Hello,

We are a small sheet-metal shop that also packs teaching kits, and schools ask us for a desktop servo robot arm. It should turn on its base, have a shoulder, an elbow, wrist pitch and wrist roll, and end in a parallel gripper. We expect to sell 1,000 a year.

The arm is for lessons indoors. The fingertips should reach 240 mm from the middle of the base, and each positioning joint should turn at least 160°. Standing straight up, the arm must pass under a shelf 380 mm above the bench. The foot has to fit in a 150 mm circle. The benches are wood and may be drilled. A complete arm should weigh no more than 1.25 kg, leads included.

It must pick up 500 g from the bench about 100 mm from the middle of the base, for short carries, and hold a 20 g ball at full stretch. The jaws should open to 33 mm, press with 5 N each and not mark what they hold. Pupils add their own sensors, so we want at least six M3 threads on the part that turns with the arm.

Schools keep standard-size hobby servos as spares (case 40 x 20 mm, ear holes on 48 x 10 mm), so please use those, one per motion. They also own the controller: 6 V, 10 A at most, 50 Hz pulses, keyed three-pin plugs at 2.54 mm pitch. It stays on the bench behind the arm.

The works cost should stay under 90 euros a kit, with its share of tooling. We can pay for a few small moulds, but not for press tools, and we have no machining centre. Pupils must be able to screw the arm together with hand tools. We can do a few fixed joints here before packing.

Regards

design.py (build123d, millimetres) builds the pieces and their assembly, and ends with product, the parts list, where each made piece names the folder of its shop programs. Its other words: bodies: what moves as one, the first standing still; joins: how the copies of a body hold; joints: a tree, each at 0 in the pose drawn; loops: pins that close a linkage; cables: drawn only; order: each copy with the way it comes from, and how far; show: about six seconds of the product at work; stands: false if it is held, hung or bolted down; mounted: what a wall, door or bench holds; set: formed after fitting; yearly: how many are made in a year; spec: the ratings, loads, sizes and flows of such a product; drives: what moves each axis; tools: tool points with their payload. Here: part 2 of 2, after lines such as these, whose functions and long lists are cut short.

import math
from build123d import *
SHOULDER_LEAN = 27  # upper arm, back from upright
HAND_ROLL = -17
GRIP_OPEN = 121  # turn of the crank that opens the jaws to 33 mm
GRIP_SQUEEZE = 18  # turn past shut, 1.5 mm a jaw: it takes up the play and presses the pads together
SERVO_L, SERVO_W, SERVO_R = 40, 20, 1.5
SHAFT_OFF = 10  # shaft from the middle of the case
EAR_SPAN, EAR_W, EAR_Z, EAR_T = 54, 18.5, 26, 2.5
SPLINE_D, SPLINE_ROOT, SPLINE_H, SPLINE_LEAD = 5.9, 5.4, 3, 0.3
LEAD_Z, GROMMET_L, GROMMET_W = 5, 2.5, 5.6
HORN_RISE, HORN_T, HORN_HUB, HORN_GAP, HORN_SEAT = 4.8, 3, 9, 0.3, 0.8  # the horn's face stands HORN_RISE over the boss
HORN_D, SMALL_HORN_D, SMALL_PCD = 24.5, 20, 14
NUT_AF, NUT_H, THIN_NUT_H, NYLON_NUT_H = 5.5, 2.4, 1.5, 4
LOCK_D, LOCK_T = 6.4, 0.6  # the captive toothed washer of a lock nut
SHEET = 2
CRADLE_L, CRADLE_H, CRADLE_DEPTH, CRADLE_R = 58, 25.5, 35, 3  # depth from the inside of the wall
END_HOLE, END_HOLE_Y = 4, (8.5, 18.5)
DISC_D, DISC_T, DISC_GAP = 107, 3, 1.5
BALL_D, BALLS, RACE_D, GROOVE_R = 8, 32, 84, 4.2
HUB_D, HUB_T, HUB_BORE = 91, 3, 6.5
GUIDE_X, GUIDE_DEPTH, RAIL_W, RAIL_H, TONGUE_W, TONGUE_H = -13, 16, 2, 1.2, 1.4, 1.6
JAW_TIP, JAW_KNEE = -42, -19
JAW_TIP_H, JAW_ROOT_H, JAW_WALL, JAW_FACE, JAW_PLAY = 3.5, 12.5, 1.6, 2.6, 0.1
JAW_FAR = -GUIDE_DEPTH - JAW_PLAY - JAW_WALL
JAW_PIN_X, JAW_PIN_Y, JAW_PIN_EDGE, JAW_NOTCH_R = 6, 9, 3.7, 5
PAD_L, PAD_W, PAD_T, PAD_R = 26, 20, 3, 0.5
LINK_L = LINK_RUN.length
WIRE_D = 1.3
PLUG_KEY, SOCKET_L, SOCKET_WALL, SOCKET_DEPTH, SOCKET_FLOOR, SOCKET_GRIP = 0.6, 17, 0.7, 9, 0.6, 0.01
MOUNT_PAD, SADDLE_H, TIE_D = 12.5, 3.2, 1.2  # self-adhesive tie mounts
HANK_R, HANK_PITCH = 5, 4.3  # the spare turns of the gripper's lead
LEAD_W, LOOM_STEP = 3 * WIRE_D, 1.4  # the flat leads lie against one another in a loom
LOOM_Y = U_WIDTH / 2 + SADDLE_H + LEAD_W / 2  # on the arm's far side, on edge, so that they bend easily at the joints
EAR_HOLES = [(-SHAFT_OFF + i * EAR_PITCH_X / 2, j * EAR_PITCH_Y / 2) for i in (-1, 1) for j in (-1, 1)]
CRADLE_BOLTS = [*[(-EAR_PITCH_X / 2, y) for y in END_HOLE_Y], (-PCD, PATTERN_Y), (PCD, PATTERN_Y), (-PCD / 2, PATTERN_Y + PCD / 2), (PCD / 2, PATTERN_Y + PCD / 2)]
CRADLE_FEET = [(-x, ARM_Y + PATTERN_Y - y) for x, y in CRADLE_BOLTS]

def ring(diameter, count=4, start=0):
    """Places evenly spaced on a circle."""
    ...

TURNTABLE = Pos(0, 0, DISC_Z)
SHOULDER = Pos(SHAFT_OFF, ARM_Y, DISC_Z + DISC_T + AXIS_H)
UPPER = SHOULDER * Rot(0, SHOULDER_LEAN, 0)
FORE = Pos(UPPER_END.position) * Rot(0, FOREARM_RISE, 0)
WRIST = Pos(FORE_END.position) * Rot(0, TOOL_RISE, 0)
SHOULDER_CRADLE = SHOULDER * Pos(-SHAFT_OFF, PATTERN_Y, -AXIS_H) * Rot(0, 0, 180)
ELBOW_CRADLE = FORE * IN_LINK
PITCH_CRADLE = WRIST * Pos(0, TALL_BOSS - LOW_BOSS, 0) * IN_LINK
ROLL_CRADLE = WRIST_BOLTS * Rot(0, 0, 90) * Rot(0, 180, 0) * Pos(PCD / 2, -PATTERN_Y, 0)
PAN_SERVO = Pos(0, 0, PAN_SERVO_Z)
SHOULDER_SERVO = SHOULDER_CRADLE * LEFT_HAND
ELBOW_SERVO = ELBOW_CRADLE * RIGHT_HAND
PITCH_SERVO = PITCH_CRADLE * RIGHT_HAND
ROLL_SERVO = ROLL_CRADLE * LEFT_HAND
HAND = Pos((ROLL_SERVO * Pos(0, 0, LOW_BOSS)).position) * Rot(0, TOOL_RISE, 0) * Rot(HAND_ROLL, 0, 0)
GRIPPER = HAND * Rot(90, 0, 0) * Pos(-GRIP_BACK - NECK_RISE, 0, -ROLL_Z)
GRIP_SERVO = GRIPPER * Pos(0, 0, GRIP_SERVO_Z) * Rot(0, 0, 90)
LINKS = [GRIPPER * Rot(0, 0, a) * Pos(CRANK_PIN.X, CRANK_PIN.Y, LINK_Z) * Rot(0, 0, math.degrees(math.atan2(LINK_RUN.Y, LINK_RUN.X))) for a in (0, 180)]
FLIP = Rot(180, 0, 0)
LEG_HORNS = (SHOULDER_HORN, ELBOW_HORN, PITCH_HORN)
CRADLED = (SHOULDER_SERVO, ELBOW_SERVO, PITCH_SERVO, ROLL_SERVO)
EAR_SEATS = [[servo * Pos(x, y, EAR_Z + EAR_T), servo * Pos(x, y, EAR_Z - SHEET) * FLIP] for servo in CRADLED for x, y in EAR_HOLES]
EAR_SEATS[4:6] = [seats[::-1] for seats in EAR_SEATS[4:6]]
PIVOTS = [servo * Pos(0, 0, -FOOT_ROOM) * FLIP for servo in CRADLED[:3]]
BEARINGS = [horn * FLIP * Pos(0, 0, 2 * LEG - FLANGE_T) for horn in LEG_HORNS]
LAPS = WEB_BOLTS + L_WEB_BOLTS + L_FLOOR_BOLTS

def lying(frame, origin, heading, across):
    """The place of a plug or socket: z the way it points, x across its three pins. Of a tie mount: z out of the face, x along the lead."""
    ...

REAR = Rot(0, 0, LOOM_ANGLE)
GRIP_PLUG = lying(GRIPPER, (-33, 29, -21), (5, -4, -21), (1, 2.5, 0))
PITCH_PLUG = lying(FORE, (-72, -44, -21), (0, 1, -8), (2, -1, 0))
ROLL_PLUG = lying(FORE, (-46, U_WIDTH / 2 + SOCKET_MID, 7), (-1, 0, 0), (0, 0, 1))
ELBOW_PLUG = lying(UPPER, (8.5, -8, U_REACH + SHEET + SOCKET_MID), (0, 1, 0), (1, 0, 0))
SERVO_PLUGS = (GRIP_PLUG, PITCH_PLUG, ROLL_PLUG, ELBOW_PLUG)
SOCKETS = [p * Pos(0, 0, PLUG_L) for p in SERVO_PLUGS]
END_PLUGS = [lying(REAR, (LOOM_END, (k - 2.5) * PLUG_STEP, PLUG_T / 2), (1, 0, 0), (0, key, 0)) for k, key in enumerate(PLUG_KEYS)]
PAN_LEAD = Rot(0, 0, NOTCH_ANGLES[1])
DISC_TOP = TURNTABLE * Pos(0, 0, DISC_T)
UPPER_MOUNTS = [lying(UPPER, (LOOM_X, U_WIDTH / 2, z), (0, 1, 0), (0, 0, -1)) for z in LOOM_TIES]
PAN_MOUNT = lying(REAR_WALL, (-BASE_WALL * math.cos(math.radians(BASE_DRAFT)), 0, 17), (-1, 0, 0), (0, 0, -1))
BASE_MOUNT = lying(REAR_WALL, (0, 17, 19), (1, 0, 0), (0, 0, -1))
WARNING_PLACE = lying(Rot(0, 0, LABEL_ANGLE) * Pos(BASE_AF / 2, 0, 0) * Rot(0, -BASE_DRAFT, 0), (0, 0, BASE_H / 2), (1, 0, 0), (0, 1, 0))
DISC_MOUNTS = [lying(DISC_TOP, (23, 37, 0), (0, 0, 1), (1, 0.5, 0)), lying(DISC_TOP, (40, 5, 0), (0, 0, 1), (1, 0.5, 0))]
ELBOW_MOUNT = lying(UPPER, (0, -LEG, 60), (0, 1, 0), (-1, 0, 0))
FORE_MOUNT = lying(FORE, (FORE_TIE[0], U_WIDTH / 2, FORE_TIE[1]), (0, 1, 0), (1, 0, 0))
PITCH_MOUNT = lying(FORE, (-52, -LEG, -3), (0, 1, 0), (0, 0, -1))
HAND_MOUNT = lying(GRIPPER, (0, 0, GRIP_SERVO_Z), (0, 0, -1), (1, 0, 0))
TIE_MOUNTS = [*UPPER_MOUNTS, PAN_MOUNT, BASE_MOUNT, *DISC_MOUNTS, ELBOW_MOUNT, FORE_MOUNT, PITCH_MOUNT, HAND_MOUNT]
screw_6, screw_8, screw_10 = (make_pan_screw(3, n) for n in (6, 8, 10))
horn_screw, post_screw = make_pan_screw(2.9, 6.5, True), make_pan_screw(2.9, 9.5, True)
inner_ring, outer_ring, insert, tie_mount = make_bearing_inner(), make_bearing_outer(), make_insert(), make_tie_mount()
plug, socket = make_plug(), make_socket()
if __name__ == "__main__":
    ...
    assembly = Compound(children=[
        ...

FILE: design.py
        *[SHOULDER_CRADLE * Pos(x, y, SHEET) * screw_8 for x, y in CRADLE_BOLTS],  # Cradle screw
        *[TURNTABLE * p * screw_6 for p in ring(SMALL_PCD)],  # Hub screw
        *[PAN_SERVO * Pos(x, y, EAR_Z) * FLIP * post_screw for x, y in EAR_HOLES],  # Base screw
        *[GRIP_SERVO * Pos(x, y, EAR_Z) * FLIP * post_screw for x, y in EAR_HOLES[2:]],  # Post screw
        *[p * plug for p in SERVO_PLUGS],  # Servo plug
        *[p * plug for p in END_PLUGS],  # Supply plug
        *[p * socket for p in SOCKETS],  # Socket
        *[p * tie_mount for p in TIE_MOUNTS],  # Tie mount
    ])


def at(place, x=0, y=0, z=0):
    """A point of a frame, in the product's coordinates."""
    return list((place * Pos(x, y, z)).position)


def way(place, x=0, y=0, z=0):
    """A direction or a move of a frame, in the product's coordinates."""
    return list((place * Pos(x, y, z)).position - place.position)


def copies(name, *numbers):
    return [f"{name}-{n}" for n in numbers]


def four(name, k):
    """The k-th set of four copies."""
    return copies(name, *range(4 * k - 3, 4 * k + 1))


def put(names, direction, travel):
    return {"put": names if isinstance(names, list) else [names], "from": direction, "travel": travel}


def servo_steps(k, case, output, *horn):
    """A servo goes into its cradle and is bolted there while nothing covers its ears; then it takes its horn."""
    open_side = way((SHOULDER_CRADLE, ELBOW_CRADLE, PITCH_CRADLE, ROLL_CRADLE)[k - 1], z=1)
    front, rear = (4 * k - 3, 4 * k - 2), (4 * k - 1, 4 * k)
    nuts = [put(copies("Ear nut", *front), way(EAR_SEATS[front[0]][1], z=1), 35), put(copies("Ear nut", *rear), open_side, 25)]
    screws = [put(copies("Ear screw", *pair), way(EAR_SEATS[pair[0]][0], z=1), 40) for pair in (front, rear)]
    return [put([case, output], open_side, 25), *nuts, *screws, *[put(name, way(CRADLED[k - 1], z=1), 5) for name in horn]]


def joint_steps(k):
    """With the U slid over horn and standoff, the pivot and the horn's screws go in from outside."""
    out, back = way(LEG_HORNS[k - 1], z=1), way(BEARINGS[k - 1], z=1)
    return [put(f"Pivot screw-{k}", back, 12), put(f"Pivot nut-{k}", back, 8), put(f"Spline screw-{k}", out, 10), put(four("Horn screw", k), out, 8)]


def mount_step(k):
    return put(f"Tie mount-{k}", way(TIE_MOUNTS[k - 1], z=1), 20)


def bearing_step(k):
    return put([f"Bearing inner ring-{k}", f"Bearing outer ring-{k}"], way(BEARINGS[k - 1], z=-1), 6)


def lap_steps(k):
    lap = LAPS[2 * k - 1]
    return [put(copies("Bracket screw", 2 * k - 1, 2 * k), way(lap, z=1), 9), put(copies("Bracket nut", 2 * k - 1, 2 * k), way(lap, z=-1), 5)]


def connector_steps(k, direction):
    return [{"group": f"connector {k}", "steps": [{"put": [f"Socket-{k}"]}, put(f"Servo plug-{k}", way(SOCKETS[k - 1], z=-1), 11)]}, put(f"@connector {k}", direction, 25)]


def steered(stations):
    """Stations of (body, point, across, heading); where the heading is left out, the lead runs on smoothly. It twists as little as it can."""
    done = []
    for k, (body, point, across, heading) in enumerate(stations):
        heading = (heading or (point - stations[k - 1][1]).normalized() + (stations[k + 1][1] - point).normalized()).normalized()
        across = (across - heading * across.dot(heading)).normalized()
        done.append((body, point, -across if done and across.dot(done[-1][2]) < 0 else across, heading))
    return done


def lead(colours, *stations):
    """A flat three-wire lead."""
    return [{"d": WIRE_D, "finish": f"{colour} plastic", "through": [[body, list(point + across * side * WIRE_D), list(heading)] for body, point, across, heading in steered(stations)]}
            for side, colour in enumerate(colours, -1)]


def run(body, frame, across, *points):
    """Stations of a lead on one link."""
    return [(body, Vector(at(frame, *p)), Vector(way(frame, *across)), None) for p in points]


def aimed(body, frame, across, point, heading):
    return body, Vector(at(frame, *point)), Vector(way(frame, *across)), Vector(way(frame, *heading))


def hank(body, frame, length, turns):
    """Flat turns round the frame's y axis, with their straights along x."""
    lap = [(length / 2, HANK_R, -1, 0), (-length / 2, HANK_R, -1, 0), (-length / 2 - HANK_R, 0, 0, -1), (-length / 2, -HANK_R, 1, 0), (length / 2, -HANK_R, 1, 0), (length / 2 + HANK_R, 0, 0, 1)]
    return [aimed(body, frame, (0, 1, 0), (x, k * HANK_PITCH / len(lap), z), (dx, 0.05, dz)) for k, (x, z, dx, dz) in enumerate(lap * turns + lap[:1])]


def port(body, frame, z=0):
    """The station where a lead enters a plug or leaves a socket."""
    return aimed(body, frame, (1, 0, 0), (0, 0, z), (0, 0, 1))


def grommet(body, case):
    """The station where a lead leaves its servo."""
    return aimed(body, case, (0, 1, 0), (SERVO_L / 2 - SHAFT_OFF + GROMMET_L, 0, LEAD_Z), (1, 0, 0))


def socket_end(body, k):
    """The stations where an extension lead starts on the pins and leaves their socket."""
    return [port(body, SOCKETS[k - 1], z) for z in (SOCKET_FLOOR, SOCKET_L - SOCKET_DEPTH)]


def flat_on(body, mount, layer=0):
    """The station where a lead lies flat on a mount's saddle."""
    return aimed(body, mount, (0, 1, 0), (0, 0, SADDLE_H + (layer + 0.5) * LOOM_STEP), (1, 0, 0))


def edge_on(body, mount):
    """The station where the loom stands on edge on a mount's saddle."""
    return aimed(body, mount, (0, 0, 1), (0, 0, SADDLE_H + LEAD_W / 2), (1, 0, 0))


def loom(layer, *parts):
    """One lead's stations along these parts of the loom."""
    names = [name for name, stations in LOOM.items() for _ in stations]
    line = steered([station for stations in LOOM.values() for station in stations])
    return [(body, point + heading.cross(across) * layer * LOOM_STEP, across, heading) for name, (body, point, across, heading) in zip(names, line) if name in parts]


def to_plug(k):
    """The end of a lead, in the k-th plug on the table."""
    return port("base", END_PLUGS[k - 1])


def tie(body, frame, half_x, half_y, turns=1):
    """A tie round the frame's z axis."""
    angles = [math.radians(a) for a in range(0, 360 * turns + 1, 90)]
    return {"d": TIE_D, "finish": "black plastic", "through": [
        [body, at(frame, half_x * math.cos(a), half_y * math.sin(a), (turns - 1) * TIE_D * a / math.tau), way(frame, -math.sin(a), math.cos(a))] for a in angles]}


def strap(body, mount, height):
    """A tie under a mount's saddle and over the leads that lie on it."""
    slot, top, side = 1 + TIE_D / 2, SADDLE_H + height + TIE_D / 2, 5
    stations = ((-2, slot, 1, 0), (2, slot, 1, 0), (side, (slot + top) / 2, 0, 1), (2, top, -1, 0), (-2, top, -1, 0), (-side, (slot + top) / 2, 0, -1), (-2, slot, 1, 0))
    return {"d": TIE_D, "finish": "black plastic", "through": [[body, at(mount, 0, y, z), way(mount, 0, dy, dz)] for y, z, dy, dz in stations]}


def servo(bought, grams):
    """The case and the output of one servo."""
    spline = [{"male": False, "d": 3, "pitch": 0.5, "from": [0, 0, SPLINE_H], "to": [0, 0, SPLINE_H - 7]}]
    return {"bought": bought, "finish": "black plastic", "grams": grams - 2}, {"bought": bought, "finish": "brass" if "metal" in bought else "white plastic", "grams": 2, "threads": spline}


def hinge(name, on, moves, place, axis, limits=None):
    return {"name": name, "type": "hinge", "on": on, "moves": moves, "at": at(place), "axis": way(place, *axis), **({"range": limits} if limits else {})}


def drive(joint, name, k, stall, speed):
    return {"joint": joint, "by": [f"{name}-{k}", f"{name} output-{k}"], "rated": stall / 2, "peak": stall, "speed": speed, "brake": False}


SERVOS = {
    "Pan servo": servo("standard hobby servo 6 V 1.4 N m, metal gears, 25T", 60),
    "Arm servo": servo("standard hobby servo 6 V 1.8 N m, at most 2.5 A at stall, metal gears, 180 deg, 25T", 75),
    "Wrist servo": servo("standard hobby servo 6 V 0.5 N m, high torque, 24T", 40),
    "Hand servo": servo("standard hobby servo 6 V 0.35 N m, nylon gears, 24T", 43),
}
BRACKET = {"material": "aluminium 5052-H32", "finish": "black anodised"}
BEARING = {"bought": "flanged ball bearing F693ZZ 3 x 8 x 4", "finish": "steel", "material": "bearing steel 100Cr6"}
LOCK_NUT = {"bought": "M3 nut with captive toothed washer", "finish": "zinc steel", "material": "cold-heading steel C10C", "grams": 0.45,
            "threads": [{"male": False, "d": 3, "pitch": 0.5, "from": [0, 0, 0], "to": [0, 0, LOCK_T + NUT_H]}]}
PLUG = {"bought": "keyed three-pin servo plug, 2.54 mm, 3 A", "finish": "black plastic", "grams": 0.4}
# Ground, supply, signal
ORANGE = ("#5a3020", "#d02820", "#f08020")
YELLOW = ("#181818", "#d02820", "#e8c820")
BLACK = ("#181818",) * 3  # the extension leads

# The middle line of the loom, from the wrist to the base. It passes each pitch joint in a bow near its axis, outside the legs' sweep
WING_TIE = lying(WRIST, at(WRIST.inverse() * ROLL_CRADLE, -CRADLE_L / 2, END_HOLE_Y[1], SHEET / 2), (1, 0, 0.6), (0, 1, 0))
LOOM = {
    "wrist": [aimed("wrist", WING_TIE, (1, 0, 0), (LEAD_W / 2 + 0.3, 0, 0), (0, 0, 1)), *run("wrist", WRIST, (0, 1, 0), (-12, 33, -6), (-3, 41, 0))],
    "forearm": [*run("forearm", FORE, (0, 1, 0), (-73, 39, -4.5)), edge_on("forearm", FORE_MOUNT)],
    "elbow": [*run("forearm", FORE, (0, 1, 0), (-34, LOOM_Y, -4), (-12, 38, 4), (3, 42, 5)), *run("upper arm", UPPER, (0, 1, 0), (11, 39, 80)), edge_on("upper arm", UPPER_MOUNTS[1])],
    "shoulder": [edge_on("upper arm", UPPER_MOUNTS[0]), *run("upper arm", UPPER, (0, 1, 0), (3, 35.5, 16)), *run("turntable", SHOULDER, (0, 1, 0), (-3, 38.5, 0), (-1.5, 40, -7.5)),
                 flat_on("turntable", DISC_MOUNTS[0], 1)],
    "pan": [*run("turntable", REAR, (0, 1, 0), (66, 4, 59)), *run("base", REAR, (0, 1, 0), (112, 0, 36), (118, 0, 22), (104, 0, 16), (87, 0, 28), (72, 0, 37)),
            flat_on("base", BASE_MOUNT, 2), aimed("base", REAR, (0, 1, 0), (71, 0, 6), (1, 0, -0.3))],
}

PICK, CARRY = {"shoulder": -42, "elbow": -50, "wrist pitch": 8}, {"shoulder": -29, "elbow": -49, "wrist pitch": 0}

product = {
    "name": "Six-servo desktop robot arm",
    "yearly": 1000,
    "pieces": {
        "Base housing": {"folder": "base_housing", "material": "ABS", "finish": "black plastic"},
        "Hub": {"folder": "hub", "material": "mild steel S235", "finish": "zinc steel", "threads": [{"male": False, "d": 3, "pitch": 0.5, "from": [x, y, HUB_T], "to": [x, y, 0]} for x, y in CRADLE_FEET]},
        "Turntable": {"folder": "turntable", "material": "acrylic", "finish": "glossy black plastic"},
        "Cradle": {"folder": "cradle", **BRACKET},
        "U bracket": {"folder": "u_bracket", **BRACKET},
        "L bracket": {"folder": "l_bracket", **BRACKET},
        "Gripper body": {"folder": "gripper_body", "material": "ABS", "finish": "#303032 plastic"},
        "Upper jaw": {"folder": "upper_jaw", "material": "PA6", "finish": "#303032 plastic"},
        "Lower jaw": {"folder": "lower_jaw", "material": "PA6", "finish": "#303032 plastic"},
        "Drive disc": {"folder": "drive_disc", "material": "PA6", "finish": "#303032 plastic"},
        "Link": {"folder": "link", "material": "acetal (POM)", "finish": "black plastic", "set": True},
        "Pad": {"folder": "pad", "material": "foam", "finish": "#85827a foam"},
        **{name: case for name, (case, _) in SERVOS.items()},
        **{f"{name} output": output for name, (_, output) in SERVOS.items()},
        "Pan horn": {"bought": "aluminium servo horn 25T, 20 mm", "material": "aluminium 6061-T6", "finish": "aluminium", "grams": 2.5,
                     "threads": [{"male": False, "d": 3, "pitch": 0.5, "from": at(p), "to": at(p, z=-HORN_T)} for p in ring(SMALL_PCD)]},
        "Arm horn": {"bought": "round nylon servo horn 25T, 24.5 mm", "material": "PA6", "finish": "white plastic", "grams": 1.6},
        "Wrist horn": {"bought": "round nylon servo horn 24T, 24.5 mm", "material": "PA6", "finish": "white plastic", "grams": 1.6},
        "Bearing inner ring": {**BEARING, "grams": 0.3},
        "Bearing outer ring": {**BEARING, "grams": 0.7},
        "Ball": {"bought": f"BALL {BALL_D}"},
        "Disc spacer": {"bought": "steel spacer 6 x 3.2 x 3", "material": "free-cutting steel 11SMnPb30", "finish": "zinc steel", "grams": 0.5},
        "Standoff": {"bought": "STANDOFF M3x4"},
        "Long standoff": {"bought": "STANDOFF M3x6"},
        "Insert": {"bought": "knurled brass heat-set insert M3 x 3 for a 5.0 hole", "material": "brass C360", "finish": "brass", "grams": 0.4,
                   "threads": [{"male": False, "d": 3, "pitch": 0.5, "from": [0, 0, 0], "to": [0, 0, -DISC_T]}]},
        "Pivot screw": {"bought": "ISO4026 M3x16", "finish": "zinc steel"},
        "Ear screw": {"bought": "ISO7045 M3x8"},
        "Bracket screw": {"bought": "ISO7045 M3x8"},
        "Drive screw": {"bought": "ISO7045 M3x10"},
        "Spline screw": {"bought": "ISO7045 M3x6"},
        "Wrist screw": {"bought": "ISO7045 M3x6"},
        "Neck screw": {"bought": "ISO7045 M3x8"},
        "Cradle screw": {"bought": "ISO7045 M3x8"},
        "Hub screw": {"bought": "ISO7045 M3x6"},
        "Base screw": {"bought": "TAPPING 2.9x9.5"},
        "Horn screw": {"bought": "TAPPING 2.9x6.5"},
        "Post screw": {"bought": "TAPPING 2.9x9.5"},
        "Pivot nut": {"bought": "ISO10511 M3"},
        "Wrist nut": {"bought": "ISO4035 M3"},
        "Ear nut": LOCK_NUT,
        "Bracket nut": LOCK_NUT,
        "Servo plug": PLUG,
        "Supply plug": PLUG,  # at the controller's end of each lead
        "Socket": {"bought": "shrouded three-pin socket of a servo extension lead, 2.54 mm, 3 A", "finish": "black plastic", "grams": 0.6},
        "Tie mount": {"bought": "self-adhesive cable tie mount 12.5 x 12.5", "material": "ABS", "finish": "black plastic", "grams": 0.2},
        # It reads: keep hands from under the arm; set the load down before switching off
        "Warning label": {"bought": "printed self-adhesive warning label 48 x 24", "finish": "#e8c820 plastic", "grams": 0.2},
    },
    "bodies": {
        "base": ["Base housing-1"],
        "turntable": ["Turntable-1", *copies("Insert", *range(1, 9)), "Hub-1", "Pan horn-1", "Pan servo output-1", "Spline screw-4", *four("Hub screw", 1), *copies("Disc spacer", *range(1, 7)),
                      "Cradle-1", *copies("Cradle screw", *range(1, 7)), "Arm servo-1", *four("Ear screw", 1), *four("Ear nut", 1),
                      "Standoff-1", "Pivot screw-1", "Pivot nut-1", "Bearing inner ring-1", *copies("Tie mount", 5, 6)],
        "upper arm": [*copies("U bracket", 1, 2), *copies("Bracket screw", 1, 2), *copies("Bracket nut", 1, 2), *copies("Bearing outer ring", 1, 2), *copies("Arm horn", 1, 2),
                      *copies("Arm servo output", 1, 2), *copies("Spline screw", 1, 2), *four("Horn screw", 1), *four("Horn screw", 2), "Servo plug-4", "Socket-4", *copies("Tie mount", 1, 2, 7)],
        "forearm": ["Cradle-2", "L bracket-1", "U bracket-3", *copies("Bracket screw", 3, 4, 5, 6), *copies("Bracket nut", 3, 4, 5, 6), "Arm servo-2", *four("Ear screw", 2), *four("Ear nut", 2),
                    "Standoff-2", "Pivot screw-2", "Pivot nut-2", "Bearing inner ring-2", "Bearing outer ring-3", "Wrist horn-1", "Wrist servo output-1", "Spline screw-3", *four("Horn screw", 3),
                    *copies("Servo plug", 2, 3), *copies("Socket", 2, 3), *copies("Tie mount", 8, 9)],
        "wrist": [*copies("Cradle", 3, 4), *four("Wrist screw", 1), *four("Wrist nut", 1), "Wrist servo-1", "Hand servo-1", *copies("Ear screw", *range(9, 17)), *copies("Ear nut", *range(9, 17)),
                  "Long standoff-1", "Pivot screw-3", "Pivot nut-3", "Bearing inner ring-3"],
        "hand": ["Gripper body-1", "Hand servo output-1", "Neck screw-1", "Wrist servo-2", *copies("Post screw", 1, 2), "Servo plug-1", "Socket-1", "Tie mount-10"],
        "crank": ["Drive disc-1", "Wrist servo output-2", "Drive screw-1"],
        "lower link": ["Link-1"],
        "upper link": ["Link-2"],
        "upper jaw": ["Upper jaw-1", "Pad-1"],
        "lower jaw": ["Lower jaw-1", "Pad-2"],
    },
    # Screws in tapped metal and in thin nuts have a dry nylon locking patch. No liquid threadlocker is used: it cracks acrylic and ABS
    "joins": [
        *[[f"Insert-{k}", "Turntable-1", "press"] for k in range(1, 9)],  # melted in with a hot tip
        *[[f"Bearing outer ring-{k}", f"U bracket-{k}", "press"] for k in (1, 2, 3)],
        *[[standoff, f"Cradle-{k}", "press"] for k, standoff in enumerate(("Standoff-1", "Standoff-2", "Long standoff-1"), 1)],
        *[[f"Servo plug-{k}", f"Socket-{k}", "press"] for k in (1, 2, 3, 4)],  # held by the spring of their contacts, and pulled apart by hand
        ["Socket-3", "U bracket-3", "glue"],
        ["Socket-4", "U bracket-2", "glue"],
        ["Pad-1", "Upper jaw-1", "glue"],
        ["Pad-2", "Lower jaw-1", "glue"],
        ["Warning label-1", "Base housing-1", "glue"],
        *[[f"Tie mount-{k}", under, "glue"] for k, under in enumerate(
            ("U bracket-1", "U bracket-2", "Base housing-1", "Base housing-1", "Turntable-1", "Turntable-1", "U bracket-2", "U bracket-3", "U bracket-3", "Wrist servo-2"), 1)],
    ],
    "joints": [
        hinge("pan", "base", "turntable", TURNTABLE, (0, 0, 1), [-90, 90]),
        hinge("shoulder", "turntable", "upper arm", SHOULDER, (0, 1, 0), [-90 - SHOULDER_LEAN, 90 - SHOULDER_LEAN]),
        hinge("elbow", "upper arm", "forearm", FORE, (0, 1, 0), [-70, 110]),
        # The servo's half turn begins where the roll cradle, wider than the forearm's U, meets its leg; the hand picks from the bench about 60 degrees down
        hinge("wrist pitch", "forearm", "wrist", WRIST, (0, 1, 0), [-4, 176]),
        hinge("wrist roll", "wrist", "hand", HAND, (1, 0, 0), [-90 - HAND_ROLL, 90 - HAND_ROLL]),
        hinge("grip", "hand", "crank", GRIPPER, (0, 0, 1), [-GRIP_SQUEEZE, GRIP_OPEN]),
        hinge("lower link", "crank", "lower link", LINKS[0], (0, 0, 1)),
        hinge("upper link", "crank", "upper link", LINKS[1], (0, 0, 1)),
        {"name": "upper jaw", "type": "slide", "on": "hand", "moves": "upper jaw", "at": at(GRIPPER, GUIDE_X, JAW_PIN_Y, -GUIDE_DEPTH / 2), "axis": way(GRIPPER, y=1)},
        {"name": "lower jaw", "type": "slide", "on": "hand", "moves": "lower jaw", "at": at(GRIPPER, GUIDE_X, -JAW_PIN_Y, -GUIDE_DEPTH / 2), "axis": way(GRIPPER, y=-1)},
    ],
    "loops": [
        {"between": ["lower link", "lower jaw"], "at": at(LINKS[0], LINK_L), "axis": way(GRIPPER, z=1)},
        {"between": ["upper link", "upper jaw"], "at": at(LINKS[1], LINK_L), "axis": way(GRIPPER, z=1)},
    ],
    # Peak is the stall torque, speed the free speed, both at 6 V. Hobby servos have no continuous rating: half the stall torque, for short holds
    "drives": [
        drive("pan", "Pan servo", 1, 1.4, 375),
        drive("shoulder", "Arm servo", 1, 1.8, 333),
        drive("elbow", "Arm servo", 2, 1.8, 333),
        drive("wrist pitch", "Wrist servo", 1, 0.5, 333),
        drive("wrist roll", "Hand servo", 1, 0.35, 400),
        drive("grip", "Wrist servo", 2, 0.5, 333),
    ],
    "tools": [{"on": "Gripper body-1", "at": at(GRIPPER, JAW_TIP + PAD_L / 2, 0, (JAW_FACE + JAW_FAR) / 2), "payload_kg": 0.5}],
    # Supply: one rail, 6 V and 10 A at most (3 A at work), from the outside 24-channel servo controller; its switch is the stop.
    # The kit's 7.5 A blade fuse lies in the controller's supply lead.
    # Each servo holds its own amplifier and potentiometer and takes ground, 6 V and a 50 Hz pulse over one flat lead of
    # 3 x 0.33 mm2 (22 AWG; plugs 3 A, stall current 2.5 A at most). There are no brakes, fans or other sensors.
    #   pan: own lead, through the rear notch to Supply plug-1    shoulder: own lead to Supply plug-2
    #   wrist pitch: Socket-2, extension to Supply plug-3         grip: Socket-1, extension to Supply plug-4
    #   wrist roll: Socket-3, extension to Supply plug-5          elbow: Socket-4, extension to Supply plug-6
    # The arm works with its leads as they lie here: the spare turns stay tied on one link, and no plug lies in a length that moves.
    # Free length between the ties, and the most that the joint's range takes of it, in mm: wrist roll 97 for 72, wrist pitch 59 for 52,
    # elbow 101 for 95, shoulder 58 for 52, pan 168 for 121; the pitch and elbow servos' own leads 90 for 65, the shoulder's 189 for 134.
    "cables": [
        # Gripper: its two spare turns lie in front of the body, tied to the upper ear. Wound round the body they would stop the upper jaw
        *lead(ORANGE, grommet("hand", GRIP_SERVO), *run("hand", GRIPPER, (-1, 0.5, 0), (2.5, 18.5, -32)), *run("hand", GRIPPER, (0, 1, 0), (12, 19, -25), (14.5, 18, -10), (14.3, 17.5, 7)),
              *hank("hand", GRIPPER * Pos(-7, 17.5, 11.5), 27, 2), *run("hand", GRIPPER, (0, 1, 0), (-12, 30, 13), (-26, 32, 4), (-33, 31.5, -9)), port("hand", GRIP_PLUG)),
        tie("hand", lying(GRIPPER, (12, 21.7, 9), (0, 0.55, 0.85), (1, 0, 0)), 3.6, 9.3),
        # Wrist roll: up the far side of the wrist, and round the forearm
        *lead(YELLOW[::-1], grommet("wrist", ROLL_SERVO), *run("wrist", WRIST, (0.6, 0, 0.8), (-3.5, 23, -27)), *run("wrist", WRIST, (0.7, 0.7, 0), (-8, 29, -19)), *loom(-1, "wrist", "forearm")[1:],
              *run("forearm", FORE, (0.3, 1, 0), (-48, 32, -13)), *run("forearm", FORE, (1, 0.3, 0), (-45, 24, -21)),
              *run("forearm", FORE, (1, 0, 0), (-47, -5, -26), (-50, -21, -26), (-48, -32, -21), (-41, -35.5, -9), (-42, -34, 4), (-47, -29, 13.5), (-42, -12, 14), (-39, 18, 14)),
              *run("forearm", FORE, (0.6, 0, 0.8), (-38, 27, 10)), port("forearm", ROLL_PLUG)),
        # Wrist pitch: a slack loop inside the forearm's U, then tied into a hank beside it
        *lead(ORANGE, grommet("wrist", PITCH_SERVO), *run("wrist", WRIST, (0, 0, 1), (18, -7, 3)), *run("forearm", FORE, (0, 0, 1), (-59, 12, 11), (-54.5, 18, 5), (-52, 12, -1), (-53, -2, 3)),
              *run("forearm", FORE, (1, 0, 1), (-52, -13, 7)), *run("forearm", FORE, (1, 0, 0), (-52, -20.5, 4)), flat_on("forearm", PITCH_MOUNT), *run("forearm", FORE, (1, 0.5, 0), (-49, -23.5, -15)),
              *run("forearm", FORE, (0.3, 1, 0.3), (-42, -29, -22), (-38, -31, -31), (-31, -31, -37), (-23.5, -31, -35), (-23.5, -31, -27.5), (-32, -31, -23.5), (-41, -32, -19)),
              *run("forearm", FORE, (0, 1, 0), (-49, -31, -11), (-54, -31, -3), (-52, -31, 3.5), (-45, -31, 3), (-43, -31, -6), (-40, -31, -15)),
              *run("forearm", FORE, (0.2, 1, 0.4), (-32, -31, -19.5), (-18, -31, -20.5), (-9.5, -31, -26), (-12, -33, -35), (-22, -35, -34), (-32, -36, -25),
                   (-44, -39, -18), (-57, -42, -11)), *run("forearm", FORE, (0.7, 0.3, 0.7), (-68, -44, -10.5)), port("forearm", PITCH_PLUG)),
        tie("forearm", lying(FORE, (-37.5, -32.5, -21), (5, 0, -3), (0, 1, 0)), 7, 6, 2),
        # Elbow: a slack loop inside the upper arm, then twice round its near leg
        *lead(ORANGE[::-1], grommet("forearm", ELBOW_SERVO), *run("forearm", FORE, (0, 0, 1), (18.5, -9, 3)),
              *run("upper arm", UPPER, (0, 0, 1), (23, 8, 72), (17, 15, 65), (11, 9, 60), (11, -2, 59), (11, -13, 60), (7, -20.5, 60)), flat_on("upper arm", ELBOW_MOUNT),
              *run("upper arm", UPPER, (0, 0, 1), (-10.5, -22.5, 61.5), (-15.5, -28, 64), (-10.5, -34, 66), (9, -32, 59), (17, -25, 55), (10, -18, 53), (-5, -17.5, 54),
                   (-13, -21, 56), (-16.5, -27, 57), (-11.5, -33, 56), (6, -34, 56), (15, -31, 62), (20, -23, 60)),
              *run("upper arm", UPPER, (1, 0, 0.5), (14, -16, 52)), port("upper arm", ELBOW_PLUG)),
        # Shoulder: straight back between the legs, tied down on the turntable
        *lead(ORANGE, grommet("turntable", SHOULDER_SERVO), *run("turntable", SHOULDER, (0, 1, 0), (19, 12, -1), (23.5, 10, -7.5)), flat_on("turntable", DISC_MOUNTS[1]),
              *run("turntable", DISC_TOP, (-0.5, 1, 0), (51.5, 12, 1.7)), *run("turntable", REAR, (0, 1, 0), (57, -19, 54.5), (70, -2, 50)), *loom(-2, "pan")[1:], to_plug(2)),
        # Pan
        *lead(ORANGE, grommet("base", PAN_SERVO), *run("base", PAN_LEAD, (0, 1, 0), (24, -6, 14), (38, -1, 25), (45, 0, 24)), flat_on("base", PAN_MOUNT),
              *run("base", PAN_LEAD, (0, 1, 0), (48, 0, 5.5), (53, 0, 1.5), (62, 0, 1.5)), to_plug(1)),
        # Extension leads of gripper, wrist roll, wrist pitch and elbow
        *lead(BLACK, *socket_end("hand", 1), *run("hand", GRIPPER, (0, 1, 0), (-23, 19, -48), (-16, 7, -48)), flat_on("hand", HAND_MOUNT),
              aimed("hand", GRIPPER, (0, 1, 0), (11, 0, -51), (0.3, 0, -1)), *run("wrist", WRIST, (0, 0, 1), (-30, 57, -31), (-21, 50, -35)), *run("wrist", WRIST, (0, 0.5, 1), (-26, 36, -35)),
              *run("wrist", WRIST, (0, 1, 0), (-27, 26.5, -24)), *loom(0, *LOOM), to_plug(4)),
        *lead(BLACK, *socket_end("forearm", 3), aimed("forearm", FORE, (0, 1, 0), (-73, 31.5, 2.5), (0, 0.2, -1)), *loom(1, "forearm", "elbow", "shoulder", "pan")[1:], to_plug(5)),
        *lead(BLACK, *socket_end("forearm", 2), *run("forearm", FORE, (1, -0.3, 0), (-71, -35.5, -48), (-69, -30, -42), (-66, -30.5, -28)), *run("forearm", FORE, (1, 0, 0), (-58, -25, -20), (-50, -8, -18.5), (-40, 22, -17.5)),
              *run("forearm", FORE, (1, -0.7, 0), (-41, 31, -12)), *loom(-1, "elbow", "shoulder", "pan"), to_plug(3)),
        *lead(BLACK, *socket_end("upper arm", 4), *run("upper arm", UPPER, (1, 0, 0), (13, 21, 49)), *run("upper arm", UPPER, (0, 0.5, 1), (15, 28, 46)), *run("upper arm", UPPER, (0, 1, 0), (10, LOOM_Y, 40)),
              *loom(2, "shoulder", "pan"), to_plug(6)),
        # Ties that take a pull off the leads and plugs; one goes through the end hole of the roll cradle
        tie("wrist", WING_TIE, 5, 2.5),
        *[strap(body, mount, LEAD_W) for body, mount in (("forearm", FORE_MOUNT), ("upper arm", UPPER_MOUNTS[0]), ("upper arm", UPPER_MOUNTS[1]))],
        *[strap(body, mount, LOOM_STEP) for body, mount in (("hand", HAND_MOUNT), ("forearm", PITCH_MOUNT), ("upper arm", ELBOW_MOUNT), ("turntable", DISC_MOUNTS[1]), ("base", PAN_MOUNT))],
        tie("forearm", lying(FORE, (-32, LOOM_Y, -3.6), (1, 0, 0.2), (0, 1, 0)), 3.3, 3.3),
        strap("turntable", DISC_MOUNTS[0], 4 * LOOM_STEP),
        strap("base", BASE_MOUNT, 5 * LOOM_STEP),
    ],
    # Each servo is driven to mid travel before its horn goes on, which clocks it to half a tooth; the controller trims the rest
    "order": [
        {"put": ["Base housing-1"]},
        put("Warning label-1", way(WARNING_PLACE, z=1), 20),
        put(["Pan servo-1", "Pan servo output-1"], [0, 0, -1], 50),
        put(four("Base screw", 1), [0, 0, -1], 42),
        mount_step(3),
        # The balls are laid in silicone grease
        *[put(copies("Ball", *range(first, BALLS + 1, 2)), [0, 0, 1], 12) for first in (1, 2)],
        {"group": "hub", "steps": [{"put": ["Hub-1"]}, put("Pan horn-1", [0, 0, -1], 5), put(four("Hub screw", 1), [0, 0, 1], 8)]},
        put("@hub", [0, 0, 1], 10),
        put("Spline screw-4", [0, 0, 1], 12),
        {"group": "turntable", "steps": [{"put": ["Turntable-1"]}, put(copies("Insert", *range(1, 9)), [0, 0, 1], 5)]},
        put("@turntable", [0, 0, 1], 10),
        put(copies("Disc spacer", *range(1, 7)), [0, 0, 1], 5),
        {"group": "shoulder cradle", "steps": [{"put": ["Cradle-1"]}, put("Standoff-1", way(PIVOTS[0], z=-1), 6)]},
        put("@shoulder cradle", [0, 0, 1], 10),
        put(copies("Cradle screw", *range(1, 7)), [0, 0, 1], 30),
        *servo_steps(1, "Arm servo-1", "Arm servo output-1", "Arm horn-1"),
        {"group": "upper arm", "steps": [{"put": ["U bracket-1"]}, put("U bracket-2", way(UPPER, z=1), 10), *lap_steps(1), bearing_step(1), bearing_step(2), mount_step(7)]},
        put("@upper arm", way(UPPER, z=1), 35),
        *joint_steps(1),
        {"group": "elbow cradle", "steps": [{"put": ["Cradle-2"]}, put("Standoff-2", way(PIVOTS[1], z=-1), 6)]},
        {"group": "forearm", "steps": [{"put": ["U bracket-3"]}, bearing_step(3), put("L bracket-1", way(FORE, z=-1), 30), *lap_steps(2), mount_step(9), put("@elbow cradle", way(FORE, x=1), 35), *lap_steps(3),
                                       *servo_steps(2, "Arm servo-2", "Arm servo output-2", "Arm horn-2")]},
        put("@forearm", way(UPPER, z=1), 40),
        *joint_steps(2),
        {"group": "wrist", "steps": [
            {"put": ["Cradle-3"]}, put("Long standoff-1", way(PIVOTS[2], z=-1), 8), put("Cradle-4", way(WRIST, z=-1), 10),
            put(four("Wrist screw", 1), way(WRIST, z=1), 30), put(four("Wrist nut", 1), way(WRIST, z=-1), 30),
            *servo_steps(4, "Hand servo-1", "Hand servo output-1"), *servo_steps(3, "Wrist servo-1", "Wrist servo output-1", "Wrist horn-1")]},
        put("@wrist", way(WRIST, x=-1), 40),
        *joint_steps(3),

        # The gripper is closed up on the bench, with silicone grease on rail, tongue, guide face and the links' four pins. Each link is staked in its jaw;
        # the upper one swings in on its pin to pass the body's ear. Then the crank pins are staked over the disc, on a shim slid under the links
        {"group": "upper jaw", "steps": [{"put": ["Upper jaw-1"]}, put("Link-2", way(GRIPPER, z=1), 6)]},
        {"group": "lower jaw", "steps": [{"put": ["Lower jaw-1"]}, put("Link-1", way(GRIPPER, z=1), 6)]},
        {"group": "gripper", "steps": [{"put": ["Gripper body-1"]}, put("@upper jaw", way(GRIPPER, y=1), 46), put("@lower jaw", way(GRIPPER, y=-1), 46), put("Drive disc-1", way(GRIPPER, z=1), 12)]},
        put("@gripper", way(HAND, x=-1), 10),
        # The neck's screw and the pads go in between the jaws, which are opened by hand until their servo is in
        put("Neck screw-1", way(HAND, x=-1), 66),
        *[put(pad, way(HAND, x=-1), 30) for pad in copies("Pad", 1, 2)],
        put(["Wrist servo-2", "Wrist servo output-2"], way(GRIPPER, z=-1), 25),
        put(copies("Post screw", 1, 2), way(GRIPPER, z=-1), 36),
        put("Drive screw-1", way(GRIPPER, z=1), 14),
        *[mount_step(k) for k in (1, 2, 4, 5, 6, 8, 10)],
        *connector_steps(1, [0, 0, 1]),
        *connector_steps(2, [0, -1, 0]),
        *connector_steps(3, [0, 1, 0]),
        *connector_steps(4, way(UPPER, x=1)),
        put(copies("Supply plug", *range(1, 7)), [0, 0, 1], 20),
    ],
    "show": [
        {"move": {"pan": -50, "shoulder": -70, "elbow": 10, "wrist pitch": 60, "wrist roll": 107, "grip": GRIP_OPEN}, "seconds": 1.4},
        {"move": PICK, "seconds": 1.2},
        {"move": {"grip": 45}, "seconds": 0.5},
        {"move": CARRY, "seconds": 0.7},
        {"move": {"pan": 55}, "seconds": 1.2},
        {"move": PICK, "seconds": 0.7},
        {"move": {"grip": GRIP_OPEN}, "seconds": 0.4},
        {"move": {"shoulder": -30, "elbow": 25, "wrist pitch": 30}, "seconds": 1.0},
        {"move": {"wrist roll": -73, "grip": 0}, "seconds": 0.9},
        {"move": {"pan": 0, "shoulder": 0, "elbow": 0, "wrist pitch": 0, "wrist roll": 0}, "seconds": 1.0},
    ],
    # At rest it stands by itself; for work its three lugs are screwed to the bench
    "stands": False,
    "mounted": ["Base housing-1"],
    "spec": {"grams": 1093, "volts": 6, "work": [{"drive": "grip", "by": "motor", "out": "upper jaw", "travel": 16.5, "newtons": newtons, "rated": torque} for newtons, torque in ((7, 250), (11, 500))]},
}
